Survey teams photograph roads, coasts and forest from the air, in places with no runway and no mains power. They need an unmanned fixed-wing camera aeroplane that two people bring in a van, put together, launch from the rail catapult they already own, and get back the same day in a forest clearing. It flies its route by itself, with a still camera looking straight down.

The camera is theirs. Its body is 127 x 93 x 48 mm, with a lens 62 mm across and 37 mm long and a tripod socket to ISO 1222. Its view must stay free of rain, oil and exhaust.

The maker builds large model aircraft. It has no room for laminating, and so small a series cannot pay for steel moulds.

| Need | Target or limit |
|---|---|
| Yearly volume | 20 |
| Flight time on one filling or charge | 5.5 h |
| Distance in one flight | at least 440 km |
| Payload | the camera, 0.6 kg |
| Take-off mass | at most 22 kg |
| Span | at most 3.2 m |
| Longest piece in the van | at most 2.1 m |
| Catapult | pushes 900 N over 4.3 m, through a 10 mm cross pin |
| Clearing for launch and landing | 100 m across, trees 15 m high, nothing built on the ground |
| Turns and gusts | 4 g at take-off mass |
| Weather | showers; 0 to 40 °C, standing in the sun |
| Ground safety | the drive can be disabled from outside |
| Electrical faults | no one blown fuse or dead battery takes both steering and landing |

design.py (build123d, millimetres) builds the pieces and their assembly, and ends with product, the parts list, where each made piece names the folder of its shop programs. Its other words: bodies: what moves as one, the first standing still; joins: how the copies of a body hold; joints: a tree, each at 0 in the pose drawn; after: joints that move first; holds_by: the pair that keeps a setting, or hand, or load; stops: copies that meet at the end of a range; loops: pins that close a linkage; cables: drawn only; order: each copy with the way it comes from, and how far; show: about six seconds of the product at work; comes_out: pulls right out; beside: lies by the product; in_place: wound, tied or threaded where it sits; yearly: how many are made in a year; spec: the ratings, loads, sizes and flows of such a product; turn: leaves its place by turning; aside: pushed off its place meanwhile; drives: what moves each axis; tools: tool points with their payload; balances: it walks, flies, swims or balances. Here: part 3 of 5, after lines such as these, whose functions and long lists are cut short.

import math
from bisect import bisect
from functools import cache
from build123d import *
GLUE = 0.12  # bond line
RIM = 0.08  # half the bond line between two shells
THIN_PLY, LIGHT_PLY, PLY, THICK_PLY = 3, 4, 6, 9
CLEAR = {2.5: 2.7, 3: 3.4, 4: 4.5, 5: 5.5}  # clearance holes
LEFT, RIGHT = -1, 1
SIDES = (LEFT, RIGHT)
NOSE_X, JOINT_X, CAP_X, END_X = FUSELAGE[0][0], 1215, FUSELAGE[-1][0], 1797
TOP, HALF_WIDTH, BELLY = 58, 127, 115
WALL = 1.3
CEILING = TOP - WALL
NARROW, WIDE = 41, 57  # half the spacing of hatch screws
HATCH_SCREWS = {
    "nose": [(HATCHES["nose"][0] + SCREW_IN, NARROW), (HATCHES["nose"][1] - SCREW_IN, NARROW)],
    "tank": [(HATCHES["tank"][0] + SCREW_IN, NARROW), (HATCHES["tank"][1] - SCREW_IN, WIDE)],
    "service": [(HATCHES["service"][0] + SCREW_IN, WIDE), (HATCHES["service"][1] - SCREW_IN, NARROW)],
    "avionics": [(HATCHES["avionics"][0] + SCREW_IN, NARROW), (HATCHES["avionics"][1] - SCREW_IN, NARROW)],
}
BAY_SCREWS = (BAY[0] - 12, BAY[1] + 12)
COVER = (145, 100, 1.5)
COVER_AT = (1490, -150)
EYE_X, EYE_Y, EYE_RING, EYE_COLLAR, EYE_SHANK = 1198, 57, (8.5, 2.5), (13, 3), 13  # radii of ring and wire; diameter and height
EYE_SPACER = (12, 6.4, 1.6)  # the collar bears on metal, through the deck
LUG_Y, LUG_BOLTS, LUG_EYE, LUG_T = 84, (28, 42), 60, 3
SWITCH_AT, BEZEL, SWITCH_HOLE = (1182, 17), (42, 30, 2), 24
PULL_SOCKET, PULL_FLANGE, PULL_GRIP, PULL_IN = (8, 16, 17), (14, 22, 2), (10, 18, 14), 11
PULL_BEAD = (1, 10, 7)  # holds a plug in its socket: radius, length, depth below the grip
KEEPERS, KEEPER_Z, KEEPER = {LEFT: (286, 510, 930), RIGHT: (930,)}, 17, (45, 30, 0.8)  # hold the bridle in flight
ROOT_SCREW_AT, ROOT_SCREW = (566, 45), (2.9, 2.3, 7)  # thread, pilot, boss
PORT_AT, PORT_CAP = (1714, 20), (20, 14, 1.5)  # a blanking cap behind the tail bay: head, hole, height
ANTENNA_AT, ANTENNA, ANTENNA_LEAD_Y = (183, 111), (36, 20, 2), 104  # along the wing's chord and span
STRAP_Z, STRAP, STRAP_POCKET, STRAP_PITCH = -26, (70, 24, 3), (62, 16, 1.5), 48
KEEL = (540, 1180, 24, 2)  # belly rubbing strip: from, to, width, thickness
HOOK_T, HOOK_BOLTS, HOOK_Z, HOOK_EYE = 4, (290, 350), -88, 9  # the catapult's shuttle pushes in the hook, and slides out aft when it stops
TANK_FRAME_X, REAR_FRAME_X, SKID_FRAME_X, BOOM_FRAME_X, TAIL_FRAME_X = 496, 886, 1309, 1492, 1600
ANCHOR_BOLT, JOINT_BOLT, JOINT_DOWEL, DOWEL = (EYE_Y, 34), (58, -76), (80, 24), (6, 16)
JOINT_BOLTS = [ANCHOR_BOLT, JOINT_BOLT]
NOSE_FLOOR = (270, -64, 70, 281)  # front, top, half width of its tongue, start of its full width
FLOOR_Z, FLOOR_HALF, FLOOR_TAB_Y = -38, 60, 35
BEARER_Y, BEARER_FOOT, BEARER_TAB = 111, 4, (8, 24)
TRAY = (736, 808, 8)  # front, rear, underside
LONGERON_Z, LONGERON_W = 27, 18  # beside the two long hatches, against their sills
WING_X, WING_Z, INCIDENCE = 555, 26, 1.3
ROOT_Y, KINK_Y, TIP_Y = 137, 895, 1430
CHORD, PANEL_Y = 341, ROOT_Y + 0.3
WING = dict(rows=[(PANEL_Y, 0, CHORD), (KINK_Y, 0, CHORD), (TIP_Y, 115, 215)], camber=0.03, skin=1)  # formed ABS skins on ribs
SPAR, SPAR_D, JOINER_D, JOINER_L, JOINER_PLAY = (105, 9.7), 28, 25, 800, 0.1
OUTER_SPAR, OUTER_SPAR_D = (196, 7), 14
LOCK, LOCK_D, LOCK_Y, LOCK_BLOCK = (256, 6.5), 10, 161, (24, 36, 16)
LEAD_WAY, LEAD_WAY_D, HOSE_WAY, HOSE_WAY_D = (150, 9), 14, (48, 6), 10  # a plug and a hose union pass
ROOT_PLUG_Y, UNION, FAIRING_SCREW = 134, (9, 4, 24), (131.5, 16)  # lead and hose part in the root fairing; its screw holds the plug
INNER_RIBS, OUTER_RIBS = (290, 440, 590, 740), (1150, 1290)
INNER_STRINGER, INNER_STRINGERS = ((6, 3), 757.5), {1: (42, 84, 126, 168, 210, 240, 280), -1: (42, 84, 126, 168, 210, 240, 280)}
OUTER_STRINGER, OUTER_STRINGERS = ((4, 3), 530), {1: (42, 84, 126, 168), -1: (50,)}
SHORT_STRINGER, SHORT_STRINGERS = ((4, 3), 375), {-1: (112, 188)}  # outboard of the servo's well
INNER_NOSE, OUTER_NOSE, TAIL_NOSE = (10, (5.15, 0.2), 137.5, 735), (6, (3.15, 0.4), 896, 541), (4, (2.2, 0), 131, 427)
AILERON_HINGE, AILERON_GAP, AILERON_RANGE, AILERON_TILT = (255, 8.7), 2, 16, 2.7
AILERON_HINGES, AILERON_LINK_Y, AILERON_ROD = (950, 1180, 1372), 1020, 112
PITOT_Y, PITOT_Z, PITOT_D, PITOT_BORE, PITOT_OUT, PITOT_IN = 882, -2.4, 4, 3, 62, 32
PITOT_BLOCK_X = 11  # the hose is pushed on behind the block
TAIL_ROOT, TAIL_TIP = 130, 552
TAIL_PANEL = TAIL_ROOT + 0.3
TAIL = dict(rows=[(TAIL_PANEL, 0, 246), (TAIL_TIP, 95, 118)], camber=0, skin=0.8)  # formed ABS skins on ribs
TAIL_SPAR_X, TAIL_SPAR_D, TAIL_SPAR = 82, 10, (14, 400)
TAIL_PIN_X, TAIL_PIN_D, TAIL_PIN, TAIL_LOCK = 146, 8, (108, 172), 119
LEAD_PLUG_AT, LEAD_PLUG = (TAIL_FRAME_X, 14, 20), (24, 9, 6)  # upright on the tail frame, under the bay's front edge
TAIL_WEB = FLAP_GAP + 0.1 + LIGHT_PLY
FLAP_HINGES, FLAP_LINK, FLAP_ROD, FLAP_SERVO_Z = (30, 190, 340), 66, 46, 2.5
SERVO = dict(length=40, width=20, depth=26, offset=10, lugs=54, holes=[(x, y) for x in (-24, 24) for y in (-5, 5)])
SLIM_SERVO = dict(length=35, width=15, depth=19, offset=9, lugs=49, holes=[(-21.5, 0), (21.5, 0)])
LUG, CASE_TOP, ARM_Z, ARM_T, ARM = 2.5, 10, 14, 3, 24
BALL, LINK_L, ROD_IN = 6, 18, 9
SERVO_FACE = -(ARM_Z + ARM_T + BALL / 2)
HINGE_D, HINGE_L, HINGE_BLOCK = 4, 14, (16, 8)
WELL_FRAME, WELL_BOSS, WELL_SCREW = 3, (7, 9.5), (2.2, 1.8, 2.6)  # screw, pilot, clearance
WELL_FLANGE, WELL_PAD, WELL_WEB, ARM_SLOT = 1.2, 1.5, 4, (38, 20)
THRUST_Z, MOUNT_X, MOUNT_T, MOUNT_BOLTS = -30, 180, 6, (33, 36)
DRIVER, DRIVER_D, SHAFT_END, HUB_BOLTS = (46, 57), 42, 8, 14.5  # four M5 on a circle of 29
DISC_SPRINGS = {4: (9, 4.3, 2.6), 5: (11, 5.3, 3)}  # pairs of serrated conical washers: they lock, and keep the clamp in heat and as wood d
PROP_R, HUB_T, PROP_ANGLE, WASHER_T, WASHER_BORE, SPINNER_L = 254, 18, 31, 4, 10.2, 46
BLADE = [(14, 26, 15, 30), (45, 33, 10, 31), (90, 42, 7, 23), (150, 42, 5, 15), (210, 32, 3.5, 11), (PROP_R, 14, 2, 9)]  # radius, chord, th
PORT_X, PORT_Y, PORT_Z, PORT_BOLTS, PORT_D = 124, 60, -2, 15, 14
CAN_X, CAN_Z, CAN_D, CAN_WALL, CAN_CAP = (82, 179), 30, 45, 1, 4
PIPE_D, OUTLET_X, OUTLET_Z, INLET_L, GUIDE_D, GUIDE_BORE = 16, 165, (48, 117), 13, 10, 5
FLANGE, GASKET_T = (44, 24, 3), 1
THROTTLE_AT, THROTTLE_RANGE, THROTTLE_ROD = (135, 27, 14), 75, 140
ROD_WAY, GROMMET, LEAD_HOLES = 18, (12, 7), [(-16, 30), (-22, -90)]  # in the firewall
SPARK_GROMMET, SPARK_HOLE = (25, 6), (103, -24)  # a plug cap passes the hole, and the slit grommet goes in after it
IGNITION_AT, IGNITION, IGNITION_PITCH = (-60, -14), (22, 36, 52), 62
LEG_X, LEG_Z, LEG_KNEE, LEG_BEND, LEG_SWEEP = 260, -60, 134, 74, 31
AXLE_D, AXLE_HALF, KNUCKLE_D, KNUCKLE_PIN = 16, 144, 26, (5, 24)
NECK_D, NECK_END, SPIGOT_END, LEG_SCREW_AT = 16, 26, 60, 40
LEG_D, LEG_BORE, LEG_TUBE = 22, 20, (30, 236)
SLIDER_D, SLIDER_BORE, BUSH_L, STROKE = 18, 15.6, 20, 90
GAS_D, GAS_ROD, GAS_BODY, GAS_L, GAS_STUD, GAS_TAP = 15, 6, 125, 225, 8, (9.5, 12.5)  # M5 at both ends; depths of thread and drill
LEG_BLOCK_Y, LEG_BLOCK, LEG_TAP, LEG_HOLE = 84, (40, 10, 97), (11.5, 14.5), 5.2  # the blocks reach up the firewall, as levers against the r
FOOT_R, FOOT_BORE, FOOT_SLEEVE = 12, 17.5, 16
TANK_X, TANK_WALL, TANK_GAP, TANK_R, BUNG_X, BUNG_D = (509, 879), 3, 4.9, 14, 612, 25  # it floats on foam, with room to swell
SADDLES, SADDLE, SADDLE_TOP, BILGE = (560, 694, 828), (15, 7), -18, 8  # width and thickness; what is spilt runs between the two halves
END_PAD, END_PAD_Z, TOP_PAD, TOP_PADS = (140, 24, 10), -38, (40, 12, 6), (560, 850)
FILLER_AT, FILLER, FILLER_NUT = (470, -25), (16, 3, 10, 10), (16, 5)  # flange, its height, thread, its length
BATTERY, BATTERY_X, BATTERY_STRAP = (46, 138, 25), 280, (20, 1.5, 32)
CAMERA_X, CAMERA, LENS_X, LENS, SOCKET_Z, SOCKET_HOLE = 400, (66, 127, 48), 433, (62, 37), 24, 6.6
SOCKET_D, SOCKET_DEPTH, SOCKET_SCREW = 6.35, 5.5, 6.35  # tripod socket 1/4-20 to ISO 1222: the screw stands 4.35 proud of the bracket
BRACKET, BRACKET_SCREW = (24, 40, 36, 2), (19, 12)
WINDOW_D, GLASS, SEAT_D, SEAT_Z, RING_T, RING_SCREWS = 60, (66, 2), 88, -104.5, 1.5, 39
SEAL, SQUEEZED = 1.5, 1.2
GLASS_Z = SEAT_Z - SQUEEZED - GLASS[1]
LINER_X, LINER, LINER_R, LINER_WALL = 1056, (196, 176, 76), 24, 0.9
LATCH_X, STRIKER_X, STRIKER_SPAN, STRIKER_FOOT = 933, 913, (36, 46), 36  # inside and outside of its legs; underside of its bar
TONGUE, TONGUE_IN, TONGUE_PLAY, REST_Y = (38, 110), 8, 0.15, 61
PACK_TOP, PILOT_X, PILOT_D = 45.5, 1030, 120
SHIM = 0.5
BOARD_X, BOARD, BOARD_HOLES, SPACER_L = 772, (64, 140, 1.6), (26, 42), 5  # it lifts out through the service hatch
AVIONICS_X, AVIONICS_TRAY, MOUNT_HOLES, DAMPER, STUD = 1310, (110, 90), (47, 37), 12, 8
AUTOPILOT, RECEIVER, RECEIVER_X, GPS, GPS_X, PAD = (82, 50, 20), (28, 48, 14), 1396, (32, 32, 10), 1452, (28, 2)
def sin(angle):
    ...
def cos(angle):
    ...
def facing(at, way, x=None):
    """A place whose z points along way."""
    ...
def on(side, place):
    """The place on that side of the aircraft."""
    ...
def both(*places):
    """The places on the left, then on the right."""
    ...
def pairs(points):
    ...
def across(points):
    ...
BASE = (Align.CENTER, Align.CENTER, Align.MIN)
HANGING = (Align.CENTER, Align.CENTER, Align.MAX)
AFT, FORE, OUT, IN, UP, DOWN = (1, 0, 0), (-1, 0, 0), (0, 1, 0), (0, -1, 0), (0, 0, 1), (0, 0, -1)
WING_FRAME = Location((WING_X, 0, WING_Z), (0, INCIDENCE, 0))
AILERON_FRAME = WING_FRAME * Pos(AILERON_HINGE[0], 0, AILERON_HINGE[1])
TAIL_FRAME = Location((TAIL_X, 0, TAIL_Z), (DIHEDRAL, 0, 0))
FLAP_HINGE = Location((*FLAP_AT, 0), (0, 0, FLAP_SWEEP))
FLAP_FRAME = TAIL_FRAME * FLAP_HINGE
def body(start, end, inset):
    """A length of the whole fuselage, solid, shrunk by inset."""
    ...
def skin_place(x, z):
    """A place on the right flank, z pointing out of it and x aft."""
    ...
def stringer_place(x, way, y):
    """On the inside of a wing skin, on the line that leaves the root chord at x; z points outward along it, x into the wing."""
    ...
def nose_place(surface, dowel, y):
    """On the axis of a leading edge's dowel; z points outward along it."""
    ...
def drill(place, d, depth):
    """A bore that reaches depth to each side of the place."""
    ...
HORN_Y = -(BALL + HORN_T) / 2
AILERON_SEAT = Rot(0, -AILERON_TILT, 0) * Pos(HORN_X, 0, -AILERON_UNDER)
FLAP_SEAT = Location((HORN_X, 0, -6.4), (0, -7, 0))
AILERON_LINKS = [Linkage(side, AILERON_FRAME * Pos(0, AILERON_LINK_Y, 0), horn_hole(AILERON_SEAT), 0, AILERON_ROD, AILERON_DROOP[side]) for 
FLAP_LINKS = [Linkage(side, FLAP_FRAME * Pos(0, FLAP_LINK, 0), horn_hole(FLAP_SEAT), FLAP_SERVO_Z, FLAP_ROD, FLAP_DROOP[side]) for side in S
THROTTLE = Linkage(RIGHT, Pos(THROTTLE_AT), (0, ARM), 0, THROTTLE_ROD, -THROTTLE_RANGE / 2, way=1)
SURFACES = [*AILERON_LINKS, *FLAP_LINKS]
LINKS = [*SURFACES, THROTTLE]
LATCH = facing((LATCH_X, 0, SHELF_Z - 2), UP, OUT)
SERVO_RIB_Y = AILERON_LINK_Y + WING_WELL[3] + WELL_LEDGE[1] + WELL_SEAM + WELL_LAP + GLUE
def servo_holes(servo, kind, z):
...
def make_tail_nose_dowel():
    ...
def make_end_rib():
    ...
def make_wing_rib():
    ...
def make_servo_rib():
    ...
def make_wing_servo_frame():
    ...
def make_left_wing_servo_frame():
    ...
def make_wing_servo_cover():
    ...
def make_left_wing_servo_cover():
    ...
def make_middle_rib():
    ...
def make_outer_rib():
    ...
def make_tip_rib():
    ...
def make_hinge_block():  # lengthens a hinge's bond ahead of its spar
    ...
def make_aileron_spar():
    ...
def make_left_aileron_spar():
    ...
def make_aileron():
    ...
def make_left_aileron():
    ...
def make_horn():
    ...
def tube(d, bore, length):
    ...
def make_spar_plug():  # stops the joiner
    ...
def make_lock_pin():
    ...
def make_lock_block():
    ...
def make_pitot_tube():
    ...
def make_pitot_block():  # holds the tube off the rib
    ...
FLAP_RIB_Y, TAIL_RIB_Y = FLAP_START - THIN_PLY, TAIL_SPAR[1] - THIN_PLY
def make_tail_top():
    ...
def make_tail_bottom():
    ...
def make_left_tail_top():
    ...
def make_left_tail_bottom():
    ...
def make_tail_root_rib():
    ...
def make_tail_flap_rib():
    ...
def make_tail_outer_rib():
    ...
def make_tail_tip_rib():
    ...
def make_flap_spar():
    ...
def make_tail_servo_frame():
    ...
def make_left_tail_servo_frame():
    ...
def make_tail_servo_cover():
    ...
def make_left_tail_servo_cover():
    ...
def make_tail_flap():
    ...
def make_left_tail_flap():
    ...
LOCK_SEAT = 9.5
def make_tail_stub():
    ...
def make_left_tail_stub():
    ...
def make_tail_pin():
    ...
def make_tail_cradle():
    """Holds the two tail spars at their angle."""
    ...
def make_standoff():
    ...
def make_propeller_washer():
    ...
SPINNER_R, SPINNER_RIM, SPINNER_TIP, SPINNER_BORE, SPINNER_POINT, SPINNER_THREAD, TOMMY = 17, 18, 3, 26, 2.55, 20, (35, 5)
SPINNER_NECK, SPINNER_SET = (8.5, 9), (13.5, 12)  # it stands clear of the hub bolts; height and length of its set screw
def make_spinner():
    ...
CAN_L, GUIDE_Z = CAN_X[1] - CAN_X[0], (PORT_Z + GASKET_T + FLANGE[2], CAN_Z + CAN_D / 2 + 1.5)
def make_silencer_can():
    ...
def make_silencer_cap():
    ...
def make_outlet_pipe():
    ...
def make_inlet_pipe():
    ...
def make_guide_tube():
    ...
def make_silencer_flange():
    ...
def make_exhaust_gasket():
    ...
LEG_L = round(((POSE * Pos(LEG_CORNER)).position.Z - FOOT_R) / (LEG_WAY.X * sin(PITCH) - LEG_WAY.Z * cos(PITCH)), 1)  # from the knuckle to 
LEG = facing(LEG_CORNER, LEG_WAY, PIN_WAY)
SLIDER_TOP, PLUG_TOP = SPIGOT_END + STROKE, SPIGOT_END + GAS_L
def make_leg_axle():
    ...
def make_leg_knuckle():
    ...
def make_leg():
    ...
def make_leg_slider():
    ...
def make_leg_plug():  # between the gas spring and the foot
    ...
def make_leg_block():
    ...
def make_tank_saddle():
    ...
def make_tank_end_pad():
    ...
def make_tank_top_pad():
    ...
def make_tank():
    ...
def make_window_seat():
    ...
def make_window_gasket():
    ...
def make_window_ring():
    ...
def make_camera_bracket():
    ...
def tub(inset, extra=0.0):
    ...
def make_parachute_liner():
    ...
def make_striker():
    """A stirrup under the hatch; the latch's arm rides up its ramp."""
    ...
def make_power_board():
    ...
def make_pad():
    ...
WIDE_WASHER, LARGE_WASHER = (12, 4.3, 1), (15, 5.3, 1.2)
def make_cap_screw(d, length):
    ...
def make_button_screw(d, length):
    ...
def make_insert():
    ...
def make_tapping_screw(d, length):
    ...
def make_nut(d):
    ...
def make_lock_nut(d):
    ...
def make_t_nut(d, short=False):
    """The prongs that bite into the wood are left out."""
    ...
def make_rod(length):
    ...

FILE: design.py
def make_eye_bolt():
    """Its ring lies fore and aft, in the plane of the pull."""
    (ring, wire), (collar, high) = EYE_RING, EYE_COLLAR
    with BuildPart() as bolt:
        Cylinder(3, EYE_SHANK, align=HANGING)
        Cylinder(collar / 2, high, align=BASE)
        with Locations((0, 0, high + ring)):
            Torus(ring, wire, rotation=(90, 0, 0))
    return bolt.part


def make_dowel(d, length):
    with BuildPart() as pin:
        Cylinder(d / 2, length, align=BASE)
        chamfer(pin.edges().filter_by(GeomType.CIRCLE), d / 10)
    return pin.part


def make_set_screw(d, length):
    with BuildPart() as screw:
        Cylinder(d / 2, length, align=HANGING)
        with BuildSketch():
            RegularPolygon(d / 4, 6, major_radius=False)
        extrude(amount=-d, mode=Mode.SUBTRACT)
    return screw.part


def make_joiner():
    with BuildPart() as joiner:
        add(tube(JOINER_D, JOINER_D - 4, JOINER_L))
        chamfer([edge for edge in joiner.edges().filter_by(GeomType.CIRCLE) if edge.radius > JOINER_D / 2 - 1], 1.2)
    return joiner.part


GAS_GLAND, GAS_PISTON = 12, (13, 8)


def make_gas_cylinder():
    with BuildPart() as cylinder:
        Cylinder(GAS_D / 2, GAS_BODY, align=BASE)
        Cylinder(2.5, GAS_STUD, align=HANGING)
        with Locations((0, 0, GAS_BODY - GAS_GLAND)):
            Cylinder(GAS_PISTON[0] / 2 + 0.03, STROKE + 2 * GAS_PISTON[1], align=HANGING, mode=Mode.SUBTRACT)
            Cylinder(GAS_ROD / 2 + 0.03, GAS_GLAND, align=BASE, mode=Mode.SUBTRACT)
    return cylinder.part


def make_gas_rod():
    with BuildPart() as rod:
        with Locations((0, 0, GAS_BODY - GAS_GLAND)):
            Cylinder(GAS_PISTON[0] / 2, GAS_PISTON[1], align=HANGING)
            Cylinder(GAS_ROD / 2, GAS_L - GAS_BODY + GAS_GLAND, align=BASE)
        with Locations((0, 0, GAS_L)):
            Cylinder(2.5, GAS_STUD, align=BASE)
    return rod.part


def make_servo(kind):
    with BuildPart() as case:
        with Locations((-kind["offset"], 0, -kind["depth"])):
            Box(kind["length"], kind["width"], kind["depth"] + CASE_TOP, align=BASE)
        fillet(case.edges().filter_by(Axis.Z), 1.5)
        with Locations((-kind["offset"], 0, 0)):
            Box(kind["lugs"], kind["width"] - 2, LUG, align=BASE)
            with Locations(*kind["holes"]):
                Hole(CLEAR[2.5] / 2)
        Cylinder(6.5, CASE_TOP + 2, align=BASE)
        with Locations((0, 0, CASE_TOP + 2)):
            Hole(3.03, 8)
    return case.part


def lever(shaft):
    """An arm with a tapped M3 hole, on a shaft that reaches down to z = shaft."""
    with BuildPart() as arm:
        with BuildSketch(Plane.XY.offset(ARM_Z)):
            Polygon((0, -5.5), (ARM, -3.5), (ARM, 3.5), (0, 5.5), align=None)
            Circle(6)
            with Locations((ARM, 0)):
                Circle(3.6)
                Circle(1.5, mode=Mode.SUBTRACT)
        extrude(amount=ARM_T)
        with Locations((0, 0, shaft)):
            Cylinder(3, ARM_Z - shaft, align=BASE)
    return arm.part


def make_ball_link():
    with BuildPart() as link:
        Cylinder(4.2, 3.6)
        with BuildSketch(Plane.YZ.offset(5.5)):
            Circle(2.7)
        extrude(amount=LINK_L - 5.5)
        with Locations((4.5, 0, 0)):
            Box(4, 4, 3.6)
        Sphere(3.53, rotation=(0, 0, 180), mode=Mode.SUBTRACT)
        with Locations(facing((LINK_L, 0, 0), AFT)):
            Hole(1.5, ROD_IN + 2)
    return link.part


def make_link_ball():
    with BuildPart() as ball:
        Sphere(3.5)
        Box(8, 8, 5, mode=Mode.INTERSECT)
        Cylinder(2.3, BALL)
        Hole(1.55)
    return ball.part


def make_hinge_fork():
    with BuildPart() as fork:
        add(drill(facing((-2 - HINGE_L / 2, 0, 0), AFT), HINGE_D, HINGE_L / 2))
        Cylinder(1.9, 3.2, rotation=(90, 0, 0))
        Box(2.1, 3.2, 2.2, align=(Align.MAX, Align.CENTER, Align.CENTER))
        Box(4, 1.3, 4, mode=Mode.SUBTRACT)
        Cylinder(0.6, 3.2, rotation=(90, 0, 0))
    return fork.part


def make_hinge_tongue():
    with BuildPart() as tongue:
        add(drill(facing((2 + HINGE_L / 2, 0, 0), AFT), HINGE_D, HINGE_L / 2))
        Cylinder(1.9, 1.2, rotation=(90, 0, 0))
        Box(2.1, 1.2, 2.2, align=(Align.MIN, Align.CENTER, Align.CENTER))
        Cylinder(0.63, 2, rotation=(90, 0, 0), mode=Mode.SUBTRACT)
    return tongue.part


def make_engine():
    """A boxer twin with its carburettor; the origin is on the crankshaft, at the mounting face."""
    nose, carb = DRIVER[1] + 1 - MOUNT_X, Vector(THROTTLE_AT[0] - MOUNT_X, 0, THROTTLE_AT[2] - THRUST_Z)
    with BuildPart() as engine:
        with BuildSketch():
            Polygon((0, 0), (0, 27), (-88, 27), (-104, 18), (nose, 16), (nose, 7.53), (-80, 7.53), (-80, 0), align=None)
        revolve(axis=Axis.X)
        with BuildSketch(Plane.YZ):
            for side in SIDES:
                SlotCenterToCenter(2 * math.hypot(*MOUNT_BOLTS), 14, rotation=side * math.degrees(math.atan2(*MOUNT_BOLTS[::-1])))
            with GridLocations(2 * MOUNT_BOLTS[0], 2 * MOUNT_BOLTS[1], 2, 2):
                Circle(CLEAR[5] / 2, mode=Mode.SUBTRACT)
        extrude(amount=-MOUNT_T)
        for side in SIDES:
            with Locations(facing((PORT_X - MOUNT_X + 5 * side, 0, 0), (0, side, 0))):
                Cylinder(19, 104, align=BASE)
                with Locations(*((0, 0, 42 + 6 * k) for k in range(11))):
                    Cylinder(26.5, 1.6)
                with Locations((0, 0, 104)):
                    Cylinder(8, 28, align=BASE)  # spark plug and cap
            with Locations((PORT_X - MOUNT_X, side * PORT_Y, PORT_Z - THRUST_Z)):
                Box(*FLANGE[:2], 20, align=HANGING)
                Hole(PORT_D / 2, 12)
                with GridLocations(2 * PORT_BOLTS, 0, 2, 1):
                    Hole(2, 13)
        with Locations(carb):
            Box(30, 32, 40, align=(Align.CENTER, Align.CENTER, Align.CENTER))
            Cylinder(12, 28, align=BASE)
        with Locations(carb + (0, 0, 28)):
            Hole(8, 20)
        add(drill(facing(carb + (15, -8, 12), AFT), 4, 9))  # fuel nipple
        add(drill(facing(carb + (0, 16, 0), OUT), 6.06, 28), mode=Mode.SUBTRACT)
        with Locations((nose + 6, 0, -18)):
            Box(12, 10, 8)  # Hall sensor
    return engine.part


def make_crankshaft():
    """Along z, which points forward from the face that the propeller bears on."""
    with BuildPart() as shaft:
        Cylinder(DRIVER_D / 2, DRIVER[1] - DRIVER[0], align=HANGING)
        Cylinder(7.5, MOUNT_X - 80.1 - DRIVER[0], align=HANGING)
        Cylinder(5, DRIVER[0] - SHAFT_END, align=BASE)
        with PolarLocations(HUB_BOLTS, 4):
            Hole(2.5)
    return shaft.part


def make_propeller():
    with BuildPart() as propeller:
        for radius, chord, thick, angle in BLADE:
            with BuildSketch(Plane.YZ.offset(radius)):
                with Locations((0, HUB_T / 2)):
                    Ellipse(chord / 2, thick / 2, rotation=angle)
        blade = loft()
        add(Rot(0, 0, 180) * blade)
        Cylinder(DRIVER_D / 2 + 1, HUB_T, align=BASE)
        with Locations((0, 0, -10), (0, 0, HUB_T)):
            Cylinder(DRIVER_D / 2 + 1.5, 10, align=BASE, mode=Mode.SUBTRACT)
        Hole(5.03)
        with PolarLocations(HUB_BOLTS, 4):
            Hole(2.55)
    return propeller.part


def make_box(size, radius=2):
    with BuildPart() as box:
        Box(*size, align=BASE)
        fillet(box.edges().filter_by(Axis.Z), radius)
    return box.part


def make_ignition():
    deep, wide, high = IGNITION
    with BuildPart() as box:
        Box(high, wide, deep, align=BASE)
        Box(IGNITION_PITCH + 9, 12, 2, align=BASE)
        with GridLocations(IGNITION_PITCH, 0, 2, 1):
            Hole(CLEAR[3] / 2)
    return box.part


def make_camera():
    """Lens down; the origin is at its base, on the face round the lens."""
    high, wide, deep = CAMERA
    with BuildPart() as camera:
        Box(high, wide, deep, align=(Align.MIN, Align.CENTER, Align.MIN))
        fillet(camera.edges().filter_by(Axis.X), 6)
        with Locations((high, 0, 8)):
            Box(27, 40, deep - 8, align=(Align.MIN, Align.CENTER, Align.MIN))  # finder
        with Locations((LENS_X - CAMERA_X, 0, 0)):
            Cylinder(LENS[0] / 2, LENS[1], align=HANGING)
        with Locations(facing((0, 0, SOCKET_Z), FORE)):
            Hole(SOCKET_D / 2, SOCKET_DEPTH)
    return camera.part


def make_battery_strap():
    width, thick, _ = BATTERY_STRAP
    inner = (2 * BATTERY[0] + 0.2, BATTERY[2] + LIGHT_PLY)
    with BuildPart() as strap:
        with BuildSketch(Plane.XZ):
            RectangleRounded(inner[0] + 2 * thick, inner[1] + 2 * thick, thick)
            Rectangle(*inner, mode=Mode.SUBTRACT)
        extrude(amount=width / 2, both=True)
    return strap.part


def make_damper():
    with BuildPart() as mount:
        Cylinder(DAMPER / 2, DAMPER, align=BASE)
        with Locations((0, 0, -STUD)):
            Cylinder(1.5, DAMPER + 2 * STUD, align=BASE)
    return mount.part


BUNG_NIPPLES, NIPPLE_L = [(-7, -4), (-7, 4), (7, 0)], 15  # feed, vent, filler


def make_bung():
    """As its screw has swollen it in the tank's wall; only the feed reaches down into the fuel."""
    with BuildPart() as bung:
        Cylinder(BUNG_D / 2 + 0.3, TANK_WALL, align=HANGING)
        with Locations((0, 0, -TANK_WALL)):
            Cone(BUNG_D / 2 - 0.5, BUNG_D / 2 + 1.2, 3, align=HANGING)
        Cylinder(BUNG_D / 2 + 4, 3, align=BASE)
        with Locations((*BUNG_NIPPLES[0], 0)):
            Cylinder(2, NIPPLE_L, align=HANGING)
        with Locations(*((x, y, 0) for x, y in BUNG_NIPPLES)):
            Cylinder(2, NIPPLE_L, align=BASE)
            Hole(1.3)
    return bung.part


def make_filler_valve():
    """It opens only while the pump's nozzle is in it."""
    flange, high, d, long = FILLER
    with BuildPart() as valve:
        Cylinder(flange / 2, high, align=BASE)
        Cylinder(d / 2, long, align=HANGING)
        Cylinder(2, long + NIPPLE_L, align=HANGING)
        with Locations((0, 0, high)):
            CounterBoreHole(1.3, 2.5, long)
    return valve.part


def make_grommet(wall, sizes=GROMMET):
    hole, bore = sizes
    with BuildPart() as grommet:
        Cylinder(hole / 2, wall, align=BASE)
        Cylinder(hole / 2 + 2, 1.5, align=HANGING)
        with Locations((0, 0, wall)):
            Cone(hole / 2 + 0.7, hole / 2 - 0.5, 2, align=BASE)
        Hole(bore / 2)
    return grommet.part


def make_port_cap():
    head, hole, high = PORT_CAP
    with BuildPart() as cap:
        Cone(head / 2, head / 2 - high, high, align=BASE)
        Cylinder(hole / 2, WALL + 0.4, align=HANGING)
        with Locations((0, 0, -WALL - 0.4)):
            Cone(hole / 2 - 0.5, hole / 2 + 0.7, 2, align=HANGING)
    return cap.part


def make_keeper():
    """As it lies on the deck's flank."""
    flank_at = lambda grow: skin_place(WING_X, KEEPER_Z).inverse() * body(WING_X - 40, WING_X + 40, -grow)
    with BuildPart() as tab:
        Box(*KEEPER[:2], 12)
        add(flank_at(GLUE + KEEPER[2]), mode=Mode.INTERSECT)
        add(flank_at(GLUE), mode=Mode.SUBTRACT)
    return tab.part


def make_foot():
    with BuildPart() as foot:
        with BuildSketch(Plane.XZ):
            with BuildLine():
                Polyline((0, -FOOT_R), (0, 0), (FOOT_BORE / 2, 0), (FOOT_BORE / 2, FOOT_SLEEVE), (FOOT_R - 1, FOOT_SLEEVE), (FOOT_R, 0))
                RadiusArc((FOOT_R, 0), (0, -FOOT_R), FOOT_R)
            make_face()
        revolve(axis=Axis.Z)
    return foot.part


def make_switch():
    with BuildPart() as switch:
        Box(21, 15, 2, align=BASE)
        Box(19, 12.7, 11, align=HANGING)
        with BuildSketch(Plane.XZ):
            Polygon((-8.3, 1), (8.3, 1), (8.3, 5.1), (-8.3, 3.1), align=None)
        extrude(amount=5, both=True)
        with GridLocations(7, 0, 2, 1):
            Box(0.8, 4.8, 17.1, align=HANGING)
    return switch.part


def make_battery_socket():
    wide, high, _ = PULL_SOCKET
    with BuildPart() as socket:
        Box(*PULL_FLANGE, align=BASE)
        Box(*PULL_SOCKET, align=HANGING)
        with Locations((0, 0, PULL_FLANGE[2])):
            Box(wide - 3, high - 3, PULL_IN + 1, align=HANGING, mode=Mode.SUBTRACT)
        radius, length, deep = PULL_BEAD
        with Locations(*((side * (wide / 2 - 2), 0, PULL_FLANGE[2] - deep) for side in SIDES)):
            Cylinder(radius + 0.1, length + 0.2, rotation=(90, 0, 0), mode=Mode.SUBTRACT)
    return socket.part


def make_battery_plug():
    """Bridges the two contacts of its socket; pulled out, it cuts that battery off."""
    wide, high, _ = PULL_SOCKET
    with BuildPart() as bridge:
        Box(*PULL_GRIP, align=BASE)
        Box(wide - 3.2, high - 3.2, PULL_IN, align=HANGING)
        radius, length, deep = PULL_BEAD
        with Locations(*((side * (wide / 2 - 2), 0, -deep) for side in SIDES)):
            Cylinder(radius, length, rotation=(90, 0, 0))
    return bridge.part


def make_parachute():
    with BuildPart() as pack:
        add(tub(LINER_WALL + 0.5, 8))
        fillet(pack.edges().group_by(Axis.Z)[-1], 12)
    return pack.part


def make_pilot_chute():
    """Packed flat on its spring, between the parachute and the hatch, to which its cap is bonded."""
    with BuildPart() as pack:
        Cylinder(PILOT_D / 2, CEILING - PACK_TOP, align=BASE)
        fillet(pack.edges().filter_by(GeomType.CIRCLE), 4)
    return pack.part


# ---------------------------------------------------------------- Where the pieces go

HERE = Location()
FIREWALL_BACK = NOSE_X + THICK_PLY
HUB = facing((DRIVER[0], 0, THRUST_Z), FORE, (0, -cos(PROP_ANGLE), sin(PROP_ANGLE)))
HATCH_POINTS = [point for points in HATCH_SCREWS.values() for point in pairs(points)]
SERVO_MOUNTS = [*((link.servo(), SERVO, WELL_WEB) for link in AILERON_LINKS), *((link.servo(), SLIM_SERVO, WELL_WEB) for link in FLAP_LINKS),
                (THROTTLE.servo(), SLIM_SERVO, PLY), (LATCH, SLIM_SERVO, PLY)]
BOARD_POINTS = pairs([(BOARD_X + way * BOARD_HOLES[0], BOARD_HOLES[1]) for way in (-1, 1)])
BOARD_Z = TRAY[2] + LIGHT_PLY + SPACER_L
AVIONICS_Z = FLOOR_Z + DAMPER
OVER = Rot(180, 0, 0)

BAY_POINTS = [(x, 0) for x in BAY_SCREWS]
WELL_SCREWS = [on(side, frame * screw) for frame, well in ((WING_FRAME, WING_BAY), (TAIL_FRAME, TAIL_BAY)) for side in SIDES for screw in well.screws]
LUG_POINTS, STRIKER_POINTS = across([(LUG_Y, z) for z in LUG_BOLTS]), pairs([(STRIKER_X, NARROW)])
LEGS, HOOK_HALF = both(LEG), HOOK_T / 2 + LIGHT_PLY
HUB_HOLES = [HUB * Rot(0, 0, 90 * k) * Pos(HUB_BOLTS, 0, HUB_T + WASHER_T) for k in range(4)]
SILENCER_HOLES = both(*(Pos(PORT_X + way * PORT_BOLTS, PORT_Y, GUIDE_Z[1]) for way in (-1, 1)))
SPINNER_SCREW = HUB * facing((SPINNER_R, 0, HUB_T + WASHER_T + SPINNER_SET[0]), AFT)
KEEPER_PLACES = [on(side, skin_place(x, KEEPER_Z)) for side in SIDES for x in KEEPERS[side]]
STRINGERS = {name: both(*(WING_FRAME * stringer_place(x, way, y) for way in lines for x in lines[way]))
             for name, lines, y in (("Stringer", INNER_STRINGERS, PANEL_Y + 0.1), ("Outer stringer", OUTER_STRINGERS, KINK_Y + 1), ("Short stringer", SHORT_STRINGERS, SERVO_RIB_Y + 0.5))}
TAIL_PLUG = facing(LEAD_PLUG_AT, FORE, UP)
LINK_ENDS = [end for link in LINKS for end in link.ends()]


def in_panel(frame, x, y, z):
    """Places for a tube that starts there and runs outward, left and right."""
    return both(frame * facing((x, y, z), OUT))


def ribs(frame, thickness, *spans):
    return both(*(frame * Pos(0, y + thickness / 2, 0) for y in spans))


def hinged(link):
    """The frame of a control surface, as it is deflected."""
    return link.frame * Rot(0, link.turn, 0)


def aileron_place(link, y=0.0):
    return on(link.side, AILERON_FRAME * Pos(0, y, 0) * Rot(0, link.turn - AILERON_TILT, 0))


def flap_place(link, y=0.0):
    return on(link.side, FLAP_FRAME * Pos(0, y, 0) * Rot(0, link.turn, 0))


if __name__ == "__main__":
    cap, button, nut, lock_nut, t_nut = cache(make_cap_screw), cache(make_button_screw), cache(make_nut), cache(make_lock_nut), cache(make_t_nut)
    joint_frame, bearer, hook_keel, bay_cleat = make_joint_frame(), make_wing_bearer(), make_hook_keel(), make_bay_cleat()
    joint_strap, lug, leg_block, foot = make_joint_strap(), make_bridle_lug(), make_leg_block(), make_foot()
    end_rib, wing_rib, servo_rib, middle_rib = make_end_rib(), make_wing_rib(), make_servo_rib(), make_middle_rib()
    outer_rib, tip_rib, lock_block, spar_plug = make_outer_rib(), make_tip_rib(), make_lock_block(), make_spar_plug()
    tail_root_rib, tail_flap_rib, tail_outer_rib, tail_tip_rib = make_tail_root_rib(), make_tail_flap_rib(), make_tail_outer_rib(), make_tail_tip_rib()
    anchor_block, flap_spar, tail_pin, horn = make_anchor_block(), make_flap_spar(), make_tail_pin(), make_horn()
    main_spar, outer_spar = tube(SPAR_D, JOINER_D + JOINER_PLAY, KINK_Y - PANEL_Y), tube(OUTER_SPAR_D, OUTER_SPAR_D - 2, OUTER_RIBS[1] + THIN_PLY - PANEL_Y)
    tail_spar, washer, wide_washer = tube(TAIL_SPAR_D, TAIL_SPAR_D - 2, TAIL_SPAR[1] - TAIL_SPAR[0]), tube(7, 3.2, SHIM), tube(*WIDE_WASHER)
    standoff, can, can_cap, outlet, inlet = make_standoff(), make_silencer_can(), make_silencer_cap(), make_outlet_pipe(), make_inlet_pipe()
    guide, flange, gasket, window_gasket = make_guide_tube(), make_silencer_flange(), make_exhaust_gasket(), make_window_gasket()
    servo, slim_servo, servo_arm = make_servo(SERVO), make_servo(SLIM_SERVO), lever(CASE_TOP - 5.9)
    ball_link, link_ball, fork, tongue = make_ball_link(), make_link_ball(), make_hinge_fork(), make_hinge_tongue()
    aileron_rod, flap_rod = make_rod(AILERON_ROD - 2 * (LINK_L - ROD_IN)), make_rod(FLAP_ROD - 2 * (LINK_L - ROD_IN))
    eye_bolt, insert, tapping, dowel = make_eye_bolt(), make_insert(), cache(make_tapping_screw), cache(make_dowel)
    battery, battery_strap, spacer, damper, pad = make_box(BATTERY), make_battery_strap(), tube(6, 3.2, SPACER_L), make_damper(), make_pad()
    battery_socket, battery_plug = make_battery_socket(), make_battery_plug()
    grommet, saddle, antenna, lead_plug = make_grommet(THICK_PLY), make_tank_saddle(), make_box(ANTENNA), make_box(LEAD_PLUG, 1)
    nose_longeron, rear_longeron, hinge_block = make_nose_longeron(), make_rear_longeron(), make_hinge_block()
    seam_rail, boom_rail, keeper, spark_grommet = make_seam_rail(), make_boom_rail(), make_keeper(), make_grommet(THICK_PLY, SPARK_GROMMET)
    inner_stringer, outer_stringer, short_stringer = make_stringer(), make_outer_stringer(), make_short_stringer()
    nose_dowel, outer_nose_dowel, tail_nose_dowel = make_nose_dowel(), make_outer_nose_dowel(), make_tail_nose_dowel()
    knuckle, leg, slider, leg_plug, gas_cylinder, gas_rod = make_leg_knuckle(), make_leg(), make_leg_slider(), make_leg_plug(), make_gas_cylinder(), make_gas_rod()
    bush, large_washer, eye_spacer, switch = tube(LEG_BORE - 0.06, SLIDER_D + 0.1, BUSH_L), tube(*LARGE_WASHER), tube(*EYE_SPACER), make_switch()
    end_pad, top_pad, hub_washer, silencer_washer = make_tank_end_pad(), make_tank_top_pad(), tube(*DISC_SPRINGS[5]), tube(*DISC_SPRINGS[4])

    assembly = Compound(children=[
        HERE * make_hull(),  # Hull-1
        HERE * make_deck(),  # Deck-1
        HERE * make_boom_belly(),  # Boom belly-1
        HERE * make_boom_top(),  # Boom top-1
        HERE * make_tail_cap(),  # Tail cap-1
        HERE * make_nose_hatch(),  # Nose hatch-1
        HERE * make_tank_hatch(),  # Tank hatch-1
        HERE * make_service_hatch(),  # Service hatch-1
        HERE * make_parachute_hatch(),  # Parachute hatch-1
        HERE * make_avionics_hatch(),  # Avionics hatch-1
        HERE * make_nose_sill(),  # Nose sill-1
        HERE * make_middle_sill(),  # Middle sill-1
        HERE * make_parachute_sill(),  # Parachute sill-1
        HERE * make_avionics_sill(),  # Avionics sill-1
        HERE * make_seal("nose"),  # Nose seal-1
        HERE * make_seal("tank"),  # Tank seal-1
        HERE * make_seal("service"),  # Service seal-1
        HERE * make_seal("parachute"),  # Parachute seal-1
        HERE * make_seal("avionics"),  # Avionics seal-1
        POSE.inverse() * Pos(*COVER_AT, 0) * Rot(0, 0, -35) * make_bay_cover(),  # Bay cover-1
        WING_FRAME * make_left_root_fairing(),  # Left root fairing-1
        WING_FRAME * make_root_fairing(),  # Root fairing-1
        *[p * tapping(ROOT_SCREW[0], 9.5) for p in both(ROOT_SCREW_PLACE)],  # Root screw
        *[p * tapping(ROOT_SCREW[0], FAIRING_SCREW[1]) for p in both(WING_FRAME * FAIRING_SEAT)],  # Fairing screw
        SOLE * make_skid(),  # Skid-1
        SOLE * make_skid_pad(),  # Skid pad-1
        Pos((KEEL[0] + KEEL[1]) / 2, 0, -BELLY - KEEL[3] - GLUE) * make_keel_strip(),  # Keel strip-1
        HERE * make_launch_hook(),  # Launch hook-1
        *[Pos(0, side * (HOOK_T + LIGHT_PLY) / 2, 0) * hook_keel for side in SIDES],  # Hook keel
        *[p * large_washer for p in both(*(facing((x, HOOK_HALF, HOOK_Z), OUT) for x in HOOK_BOLTS))],  # Hook washer
        *[facing((x, -HOOK_HALF - LARGE_WASHER[2], HOOK_Z), IN) * cap(5, 25) for x in HOOK_BOLTS],  # Hook bolt
        *[facing((x, HOOK_HALF + LARGE_WASHER[2], HOOK_Z), OUT) * lock_nut(5) for x in HOOK_BOLTS],  # Hook nut
        SWITCH_PLACE * make_switch_bezel(),  # Switch bezel-1
        SWITCH_PLACE * Pos(0, 0, BEZEL[2]) * switch,  # Ignition switch-1
        PULL_PLACE * make_plug_bezel(),  # Plug bezel-1
        *[p * Pos(0, 0, BEZEL[2]) * battery_socket for p in PULL_PLACES],  # Battery socket
        *[p * Pos(0, 0, BEZEL[2] + PULL_FLANGE[2]) * battery_plug for p in PULL_PLACES],  # Battery plug
        CHAFE_PLACE * make_chafe_pad(),  # Chafe pad-1
        *[p * keeper for p in KEEPER_PLACES],  # Keeper
        PORT_PLACE * Pos(0, 0, 0.1) * make_port_cap(),  # Port cap-1
        *[p * antenna for p in both(crown_place(*ANTENNA_AT) * Pos(0, 0, RIM))],  # Antenna
        *[p * joint_strap for p in both(STRAP_PLACE * Pos(0, 0, 0.05))],  # Joint strap
        *[p * button(3, 8) for p in both(*(hole * Pos(0, 0, STRAP[2] - STRAP_POCKET[2] + 0.05) for hole in STRAP_HOLES))],  # Strap screw
        *[p * washer for p in both(*(seat * OVER for seat in STRAP_NUTS))],  # Strap washer
        *[p * lock_nut(3) for p in both(*(seat * OVER * Pos(0, 0, SHIM) for seat in STRAP_NUTS))],  # Strap nut
        Pos(NOSE_X, 0, 0) * make_firewall(),  # Firewall-1
        *[facing((NOSE_X, y, z), AFT) * grommet for y, z in LEAD_HOLES],  # Grommet
        *[facing((NOSE_X, y, z), AFT) * spark_grommet for y, z in across([SPARK_HOLE])],  # Spark grommet
        VENT_PLACE * Pos(0, 0, 0.1) * OVER * make_grommet(1.5),  # Vent grommet-1
        Pos(TANK_FRAME_X, 0, 0) * make_tank_frame(),  # Tank frame-1
        Pos(REAR_FRAME_X, 0, 0) * make_rear_frame(),  # Rear frame-1
        *[Pos(x, 0, 0) * joint_frame for x in (JOINT_X - PLY, JOINT_X)],  # Joint frame
        *[facing((JOINT_X - PLY, y, z), AFT) * dowel(*DOWEL) for y, z in across([JOINT_DOWEL])],  # Joint dowel
        Pos(SKID_FRAME_X, 0, 0) * make_skid_frame(),  # Skid frame-1
        Pos(BOOM_FRAME_X, 0, 0) * make_boom_frame(),  # Boom frame-1
        Pos(TAIL_FRAME_X, 0, 0) * make_tail_frame(),  # Tail frame-1
        *[Pos(EYE_X, side * EYE_Y, ANCHOR_TOP) * anchor_block for side in SIDES],  # Anchor block
        *[facing((JOINT_X - PLY, y, z), FORE) * t_nut(4) for y, z in across([JOINT_BOLT])],  # Joint nut
        *[facing((JOINT_X + PLY, y, z), AFT) * wide_washer for y, z in across(JOINT_BOLTS)],  # Joint washer
        *[facing((JOINT_X + PLY + WIDE_WASHER[2], y, z), AFT) * cap(4, 20) for y, z in across([ANCHOR_BOLT])],  # Anchor bolt
        *[facing((JOINT_X + PLY + WIDE_WASHER[2], y, z), AFT) * cap(4, 16) for y, z in across([JOINT_BOLT])],  # Joint bolt
        *[p * bearer for p in both(Pos(0, BEARER_Y, 0))],  # Wing bearer
        *[Pos(0, 0, LONGERON_Z) * turn * nose_longeron for turn in (OVER, HERE)],  # Nose longeron
        *[Pos(0, 0, LONGERON_Z) * turn * rear_longeron for turn in (OVER, HERE)],  # Rear longeron
        *[turn * seam_rail for turn in (OVER, HERE)],  # Seam rail
        *[turn * boom_rail for turn in (OVER, HERE)],  # Boom rail
        Pos(0, 0, NOSE_FLOOR[1]) * make_nose_floor(),  # Nose floor-1
        Pos(0, 0, FLOOR_Z) * make_parachute_floor(),  # Parachute floor-1
        Pos(0, 0, FLOOR_Z) * make_avionics_floor(),  # Avionics floor-1
        Pos(BOARD_X, 0, TRAY[2]) * make_board_tray(),  # Board tray-1
        Pos(0, 0, LATCH.position.Z) * make_latch_shelf(),  # Latch shelf-1
        Pos(0, THROTTLE_PLATE_Y, THROTTLE_AT[2]) * make_throttle_plate(),  # Throttle plate-1
        *[Pos(x, 0, CEILING) * bay_cleat for x in BAY_SCREWS],  # Bay cleat
        *[facing((x, y, CEILING - PLY), DOWN) * t_nut(3) for x, y in BAY_POINTS],  # Hatch nut
        *[Pos(x, y, CEILING) * insert for x, y in HATCH_POINTS + STRIKER_POINTS],  # Hatch insert
        *[Pos(x, y, TOP) * button(3, 6) for x, y in HATCH_POINTS],  # Hatch screw
        *[Pos(x, y, TOP + COVER[2]) * button(3, 10) for x, y in BAY_POINTS],  # Bay screw
        *[Pos(EYE_X, side * EYE_Y, ANCHOR_TOP) * eye_spacer for side in SIDES],  # Eye spacer
        *[Pos(EYE_X, side * EYE_Y, ANCHOR_TOP + EYE_SPACER[2]) * eye_bolt for side in SIDES],  # Bridle eye
        *[Pos(NOSE_X - 0.15, side * LUG_Y, 0) * lug for side in SIDES],  # Bridle lug
        *[facing((NOSE_X - LUG_T - 0.15, y, z), FORE) * button(4, 20) for y, z in LUG_POINTS],  # Lug screw
        *[facing((FIREWALL_BACK, y, z), AFT) * wide_washer for y, z in LUG_POINTS],  # Lug washer
        *[facing((FIREWALL_BACK + WIDE_WASHER[2], y, z), AFT) * lock_nut(4) for y, z in LUG_POINTS],  # Lug nut
        Pos(LEG_X, 0, LEG_Z) * make_leg_axle(),  # Leg axle-1
        *[p * knuckle for p in (LEGS[0] * Rot(0, 0, 180), LEGS[1])],  # Leg knuckle
        *[p * facing((-KNUCKLE_PIN[1] / 2, 0, 0), AFT) * dowel(*KNUCKLE_PIN) for p in LEGS],  # Knuckle pin
        *[p * leg for p in LEGS],  # Leg
        *[p * facing((LEG_D / 2, 0, LEG_SCREW_AT), AFT) * button(4, 8) for p in LEGS],  # Leg screw
        *[p * Pos(0, 0, z) * bush for p in LEGS for z in (SLIDER_TOP + 2, LEG_TUBE[1] - BUSH_L)],  # Leg bush
        *[p * Pos(0, 0, SPIGOT_END) * gas_cylinder for p in LEGS],  # Gas spring
        *[p * Pos(0, 0, SPIGOT_END) * gas_rod for p in LEGS],  # Gas spring rod
        *[p * Pos(0, 0, SLIDER_TOP) * slider for p in LEGS],  # Leg slider
        *[p * Pos(0, 0, PLUG_TOP) * OVER * leg_plug for p in LEGS],  # Leg plug
        *[p * Pos(0, 0, LEG_L) * OVER * foot for p in LEGS],  # Foot
        *[p * leg_block for p in both(Pos(FIREWALL_BACK, LEG_BLOCK_Y, LEG_Z))],  # Leg block
        *[facing((NOSE_X, y, z), FORE) * large_washer for y, z in LEG_POINTS + AXLE_POINTS],  # Leg washer
        *[facing((NOSE_X - LARGE_WASHER[2], y, z), FORE) * cap(5, 20) for y, z in LEG_POINTS],  # Leg bolt
        *[facing((NOSE_X - LARGE_WASHER[2], y, z), FORE) * cap(5, 50) for y, z in AXLE_POINTS],  # Axle bolt
        Pos(MOUNT_X, 0, THRUST_Z) * make_engine(),  # Engine-1
        HUB * make_crankshaft(),  # Crankshaft-1
        THROTTLE.place((0, SERVO_FACE, 0), x=THROTTLE.horn) * lever(-18.9),  # Throttle lever-1
        HUB * make_propeller(),  # Propeller-1
        HUB * Pos(0, 0, HUB_T) * make_propeller_washer(),  # Propeller washer-1
        *[p * hub_washer for p in HUB_HOLES],  # Hub washer
        *[p * Pos(0, 0, DISC_SPRINGS[5][2]) * cap(5, 35) for p in HUB_HOLES],  # Hub bolt
        HUB * Pos(0, 0, HUB_T + WASHER_T) * make_spinner(),  # Spinner-1
        SPINNER_SCREW * make_set_screw(4, SPINNER_SET[1]),  # Spinner screw-1
        *[facing((NOSE_X, y, z), FORE) * standoff for y, z in ENGINE_BOLTS],  # Standoff
        *[facing((MOUNT_X - MOUNT_T, y, z), FORE) * cap(5, 70) for y, z in ENGINE_BOLTS],  # Engine bolt
        *[facing((FIREWALL_BACK, y, z), AFT) * t_nut(5) for y, z in ENGINE_BOLTS],  # Engine nut
        *[p * can for p in both(Pos(CAN_X[0], PORT_Y, CAN_Z))],  # Silencer can
        *[p * can_cap for p in both(facing((CAN_X[0], PORT_Y, CAN_Z), FORE), facing((CAN_X[1], PORT_Y, CAN_Z), AFT))],  # Silencer cap
        *[p * outlet for p in both(Pos(OUTLET_X, PORT_Y, OUTLET_Z[0]))],  # Outlet pipe
        *[p * inlet for p in both(Pos(PORT_X, PORT_Y, PORT_Z + GASKET_T))],  # Inlet pipe
        *[p * guide for p in both(*(Pos(PORT_X + way * PORT_BOLTS, PORT_Y, GUIDE_Z[0]) for way in (-1, 1)))],  # Guide tube
        *[p * flange for p in both(Pos(PORT_X, PORT_Y, PORT_Z + GASKET_T))],  # Silencer flange
        *[p * gasket for p in both(Pos(PORT_X, PORT_Y, PORT_Z))],  # Exhaust gasket
        *[p * silencer_washer for p in SILENCER_HOLES],  # Silencer washer
        *[p * Pos(0, 0, DISC_SPRINGS[4][2]) * cap(4, 70) for p in SILENCER_HOLES],  # Silencer screw
        facing((FIREWALL_BACK, IGNITION_AT[0], IGNITION_AT[1] + 10), AFT, UP) * make_ignition(),  # Ignition-1
        *[facing((NOSE_X, y, z), FORE) * washer for y, z in IGNITION_SCREWS],  # Ignition washer
        *[facing((NOSE_X - SHIM, y, z), FORE) * button(3, 16) for y, z in IGNITION_SCREWS],  # Ignition screw
        *[facing((FIREWALL_BACK + 2, y, z), AFT) * lock_nut(3) for y, z in IGNITION_SCREWS],  # Ignition nut
        HERE * make_tank(),  # Tank-1
        *[Pos(x, 0, 0) * Rot(0, 0, turn) * saddle for turn in (180, 0) for x in SADDLES],  # Tank saddle
        *[facing((x, 0, END_PAD_Z), way, OUT) * end_pad for x, way in ((TANK_FRAME_X + PLY, AFT), (REAR_FRAME_X, FORE))],  # Tank end pad
        *[p * top_pad for p in both(*(facing((x, BEARER_Y, BEARER_FOOT), DOWN, AFT) for x in TOP_PADS))],  # Tank top pad
        Pos(BUNG_X, 0, 0) * make_bung(),  # Tank bung-1
        FILLER_PLACE * make_filler_valve(),  # Filler valve-1
        FILLER_PLACE * Pos(0, 0, -WALL - 0.25) * OVER * nut(10),  # Filler nut-1
        *[Pos(BATTERY_X + BATTERY[0] * k, 0, NOSE_FLOOR[1]) * battery for k in (0.5, 1.5)],  # Battery
        *[p * battery_strap for p in both(Pos(BATTERY_X + BATTERY[0], BATTERY_STRAP[2], NOSE_FLOOR[1] + (BATTERY[2] - LIGHT_PLY) / 2))],  # Battery strap
        Pos(CAMERA_X, 0, NOSE_FLOOR[1]) * make_camera(),  # Camera-1
        Pos(CAMERA_X, 0, NOSE_FLOOR[1]) * make_camera_bracket(),  # Camera bracket-1
        facing((CAMERA_X - BRACKET[3], 0, NOSE_FLOOR[1] + SOCKET_Z), FORE) * cap(SOCKET_D, SOCKET_SCREW),  # Camera screw-1
        *[Pos(x, y, NOSE_FLOOR[1] + BRACKET[3]) * button(3, 8) for x, y in BRACKET_SCREWS],  # Bracket screw
        *[facing((x, y, NOSE_FLOOR[1] - LIGHT_PLY), DOWN) * t_nut(3, short=True) for x, y in BRACKET_SCREWS],  # Bracket nut
        HERE * make_window_seat(),  # Window seat-1
        *[Pos(LENS_X, 0, z) * window_gasket for z in (GLASS_Z - SEAL, GLASS_Z + GLASS[1])],  # Window gasket
        Pos(LENS_X, 0, GLASS_Z) * tube(GLASS[0], 0, GLASS[1]),  # Window-1
        Pos(LENS_X, 0, SEAT_Z) * make_window_ring(),  # Window ring-1
        *[Pos(LENS_X + RING_SCREWS * cos(a), RING_SCREWS * sin(a), SEAT_Z + RING_T) * tapping(2.2, 6.5) for a in (0, 120, 240)],  # Ring screw
        Pos(BOARD_X, 0, BOARD_Z) * make_power_board(),  # Power board-1
        *[Pos(x, y, BOARD_Z - SPACER_L) * spacer for x, y in BOARD_POINTS],  # Board spacer
        *[Pos(x, y, BOARD_Z + BOARD[2]) * button(3, 12) for x, y in BOARD_POINTS],  # Board screw
        *[facing((x, y, TRAY[2]), DOWN) * t_nut(3, short=True) for x, y in BOARD_POINTS],  # Board nut
        Pos(AVIONICS_X, 0, AVIONICS_Z) * make_avionics_tray(),  # Avionics tray-1
        *[Pos(x, y, FLOOR_Z) * damper for x, y in DAMPERS],  # Damper
        *[facing((x, y, z), way) * lock_nut(3) for z, way in ((FLOOR_Z - LIGHT_PLY, DOWN), (AVIONICS_Z + THIN_PLY, UP)) for x, y in DAMPERS],  # Damper nut
        *[Pos(x, 0, z) * pad for x, z in ((AVIONICS_X - 22, AVIONICS_Z + THIN_PLY), (AVIONICS_X + 22, AVIONICS_Z + THIN_PLY), (RECEIVER_X, FLOOR_Z), (GPS_X, FLOOR_Z))],  # Pad
        Pos(AVIONICS_X, 0, AVIONICS_Z + THIN_PLY + PAD[1]) * make_box(AUTOPILOT, 5),  # Autopilot-1
        Pos(RECEIVER_X, 0, FLOOR_Z + PAD[1]) * make_box(RECEIVER),  # Radio receiver-1
        Pos(GPS_X, 0, FLOOR_Z + PAD[1]) * make_box(GPS, 4),  # Satellite receiver-1
        Pos(LINER_X, 0, FLOOR_Z) * make_parachute_liner(),  # Parachute liner-1
        Pos(LINER_X, 0, FLOOR_Z - 0.45) * make_parachute(),  # Parachute-1
        Pos(PILOT_X, 0, PACK_TOP) * make_pilot_chute(),  # Pilot chute-1
        HERE * make_striker(),  # Striker-1
        *[Pos(x, y, TOP) * button(3, 6) for x, y in STRIKER_POINTS],  # Striker screw
        Pos(TONGUE_END, 0, CEILING - TONGUE_PLAY) * make_hatch_tongue(),  # Hatch tongue-1
        WING_FRAME * facing((SPAR[0], -BEARER_Y - 9, SPAR[1]), OUT) * tube(SPAR_D, JOINER_D + JOINER_PLAY, 2 * BEARER_Y + 18),  # Centre sleeve-1
        WING_FRAME * facing((SPAR[0], -JOINER_L / 2, SPAR[1]), OUT) * make_joiner(),  # Joiner-1
        WING_FRAME * Pos(LOCK[0], 0, LOCK[1]) * make_lock_pin(),  # Lock pin-1
        WING_FRAME * Pos(0, 0, RIM) * make_left_wing_top(),  # Left wing top-1
        WING_FRAME * Pos(0, 0, RIM) * make_wing_top(),  # Wing top-1
        WING_FRAME * Pos(0, 0, -RIM) * make_left_wing_bottom(),  # Left wing bottom-1
        WING_FRAME * Pos(0, 0, -RIM) * make_wing_bottom(),  # Wing bottom-1
        *[p * main_spar for p in in_panel(WING_FRAME, SPAR[0], PANEL_Y, SPAR[1])],  # Main spar
        *[p * outer_spar for p in in_panel(WING_FRAME, OUTER_SPAR[0], PANEL_Y, OUTER_SPAR[1])],  # Outer spar
        *[p * spar_plug for p in in_panel(WING_FRAME, SPAR[0], JOINER_L / 2 + 0.2, SPAR[1])],  # Spar plug
        *[p * end_rib for p in ribs(WING_FRAME, PLY, PANEL_Y, KINK_Y - PLY)],  # End rib
        *[p * wing_rib for p in ribs(WING_FRAME, THIN_PLY, *INNER_RIBS)],  # Wing rib
        *[p * servo_rib for p in ribs(WING_FRAME, THIN_PLY, SERVO_RIB_Y)],  # Servo rib
        *[p * middle_rib for p in ribs(WING_FRAME, THIN_PLY, OUTER_RIBS[0])],  # Middle rib
        *[p * outer_rib for p in ribs(WING_FRAME, THIN_PLY, OUTER_RIBS[1])],  # Outer rib
        *[p * tip_rib for p in ribs(WING_FRAME, THIN_PLY, TIP_Y - THIN_PLY)],  # Tip rib
        *[p * inner_stringer for p in STRINGERS["Stringer"]],  # Stringer
        *[p * outer_stringer for p in STRINGERS["Outer stringer"]],  # Outer stringer
        *[p * short_stringer for p in STRINGERS["Short stringer"]],  # Short stringer
        *[p * nose_dowel for p in both(WING_FRAME * nose_place(WING, INNER_NOSE, INNER_NOSE[2]))],  # Nose dowel
        *[p * outer_nose_dowel for p in both(WING_FRAME * nose_place(WING, OUTER_NOSE, OUTER_NOSE[2]))],  # Outer nose dowel
        AILERON_FRAME * Pos(0.1, 0, 0) * make_left_aileron_spar(),  # Left aileron spar-1
        AILERON_FRAME * Pos(0.1, 0, 0) * make_aileron_spar(),  # Aileron spar-1
        *[p * lock_block for p in both(WING_FRAME * Pos(LOCK[0], LOCK_Y + 0.3, LOCK[1]))],  # Lock block
        *[p * button(4, 16) for p in both(WING_FRAME * Pos(LOCK[0], LOCK_Y, LOCK[1] + LOCK_BLOCK[2] / 2))],  # Wing screw
        WING_FRAME * facing((-PITOT_OUT, -PITOT_Y, PITOT_Z), AFT) * make_pitot_tube(),  # Pitot tube-1
        WING_FRAME * Pos(PITOT_BLOCK_X, -PITOT_Y, PITOT_Z) * make_pitot_block(),  # Pitot block-1
        WING_FRAME * facing((HOSE_WAY[0], UNION[2] / 2 - ROOT_PLUG_Y, HOSE_WAY[1]), IN) * tube(*UNION),  # Hose union-1

        aileron_place(AILERON_LINKS[0]) * make_left_aileron(),  # Left aileron-1
        aileron_place(AILERON_LINKS[1]) * make_aileron(),  # Aileron-1
        on(LEFT, TAIL_FRAME) * make_left_tail_stub(),  # Left tail stub-1
        TAIL_FRAME * make_tail_stub(),  # Tail stub-1
        HERE * make_tail_cradle(),  # Tail cradle-1
        on(LEFT, TAIL_FRAME * Pos(0, 0, RIM)) * make_left_tail_top(),  # Left tail top-1
        TAIL_FRAME * Pos(0, 0, RIM) * make_tail_top(),  # Tail top-1
        on(LEFT, TAIL_FRAME * Pos(0, 0, -RIM)) * make_left_tail_bottom(),  # Left tail bottom-1
        TAIL_FRAME * Pos(0, 0, -RIM) * make_tail_bottom(),  # Tail bottom-1
        *[p * tail_spar for p in in_panel(TAIL_FRAME, TAIL_SPAR_X, TAIL_SPAR[0], 0)],  # Tail spar
        *[p * tail_pin for p in (on(LEFT, TAIL_FRAME) * Pos(TAIL_PIN_X, 0, 0) * OVER, TAIL_FRAME * Pos(TAIL_PIN_X, 0, 0))],  # Tail pin
        *[p * button(3, 14) for p in both(TAIL_FRAME * Pos(TAIL_PIN_X, TAIL_LOCK, LOCK_SEAT))],  # Tail screw
        *[p * tail_root_rib for p in ribs(TAIL_FRAME, THIN_PLY, TAIL_PANEL)],  # Tail root rib
        *[p * tail_flap_rib for p in ribs(TAIL_FRAME, THIN_PLY, FLAP_RIB_Y)],  # Tail flap rib
        *[p * tail_outer_rib for p in ribs(TAIL_FRAME, THIN_PLY, TAIL_RIB_Y)],  # Tail outer rib
        *[p * tail_tip_rib for p in ribs(TAIL_FRAME, THIN_PLY, TAIL_TIP - THIN_PLY)],  # Tail tip rib
        *[p * tail_nose_dowel for p in both(TAIL_FRAME * nose_place(TAIL, TAIL_NOSE, TAIL_NOSE[2]))],  # Tail nose dowel
        *[p * flap_spar for p in (on(LEFT, FLAP_FRAME) * OVER, FLAP_FRAME)],  # Flap spar
        on(LEFT, hinged(FLAP_LINKS[0]) * Pos(0, -FLAP_LINK, 0) * FLAP_HINGE.inverse()) * make_left_tail_flap(),  # Left tail flap-1
        hinged(FLAP_LINKS[1]) * Pos(0, -FLAP_LINK, 0) * FLAP_HINGE.inverse() * make_tail_flap(),  # Tail flap-1
        *[p * hinge_block for p in [*both(*(AILERON_FRAME * Pos(-AILERON_GAP - PLY, y, 0) for y in AILERON_HINGES)), *both(*(FLAP_FRAME * Pos(-TAIL_WEB, y, 0) for y in FLAP_HINGES))]],  # Hinge block
        *[p * fork for p in [*both(*(AILERON_FRAME * Pos(0, y, 0) for y in AILERON_HINGES)), *both(*(FLAP_FRAME * Pos(0, y, 0) for y in FLAP_HINGES))]],  # Hinge fork
        *[p * tongue for p in [*(aileron_place(k, y) for k in AILERON_LINKS for y in AILERON_HINGES), *(flap_place(k, y) for k in FLAP_LINKS for y in FLAP_HINGES)]],  # Hinge tongue
        *[on(k.side, hinged(k) * Pos(0, HORN_Y, 0) * seat) * horn for k, seat in zip(SURFACES, (AILERON_SEAT, AILERON_SEAT, FLAP_SEAT, FLAP_SEAT))],  # Horn
        WING_FRAME * make_left_wing_servo_frame(),  # Left wing servo frame-1
        WING_FRAME * make_wing_servo_frame(),  # Wing servo frame-1
        WING_FRAME * make_left_wing_servo_cover(),  # Left wing servo cover-1
        WING_FRAME * make_wing_servo_cover(),  # Wing servo cover-1
        on(LEFT, TAIL_FRAME) * make_left_tail_servo_frame(),  # Left tail servo frame-1
        TAIL_FRAME * make_tail_servo_frame(),  # Tail servo frame-1
        on(LEFT, TAIL_FRAME) * make_left_tail_servo_cover(),  # Left tail servo cover-1
        TAIL_FRAME * make_tail_servo_cover(),  # Tail servo cover-1
        *[p * tapping(WELL_SCREW[0], WELL_BOSS[1]) for p in WELL_SCREWS],  # Cover screw
        *[p * lead_plug for p in [*both(TAIL_PLUG), *both(WING_FRAME * ROOT_PLUG)]],  # Lead plug
        *[k.servo() * servo for k in AILERON_LINKS],  # Wing servo
        *[k.arm() * servo_arm for k in AILERON_LINKS],  # Wing servo arm
        *[p * slim_servo for p in (*(k.servo() for k in LINKS[2:]), LATCH)],  # Slim servo
        *[p * servo_arm for p in (*(k.arm() for k in LINKS[2:]), LATCH * Rot(0, 0, 90))],  # Slim servo arm
        *[p * cap(2.5, 10) for place, kind, _ in SERVO_MOUNTS[:4] for p in servo_holes(place, kind, LUG)],  # Servo screw
        *[p * cap(2.5, 12) for place, kind, _ in SERVO_MOUNTS[4:] for p in servo_holes(place, kind, LUG)],  # Long servo screw
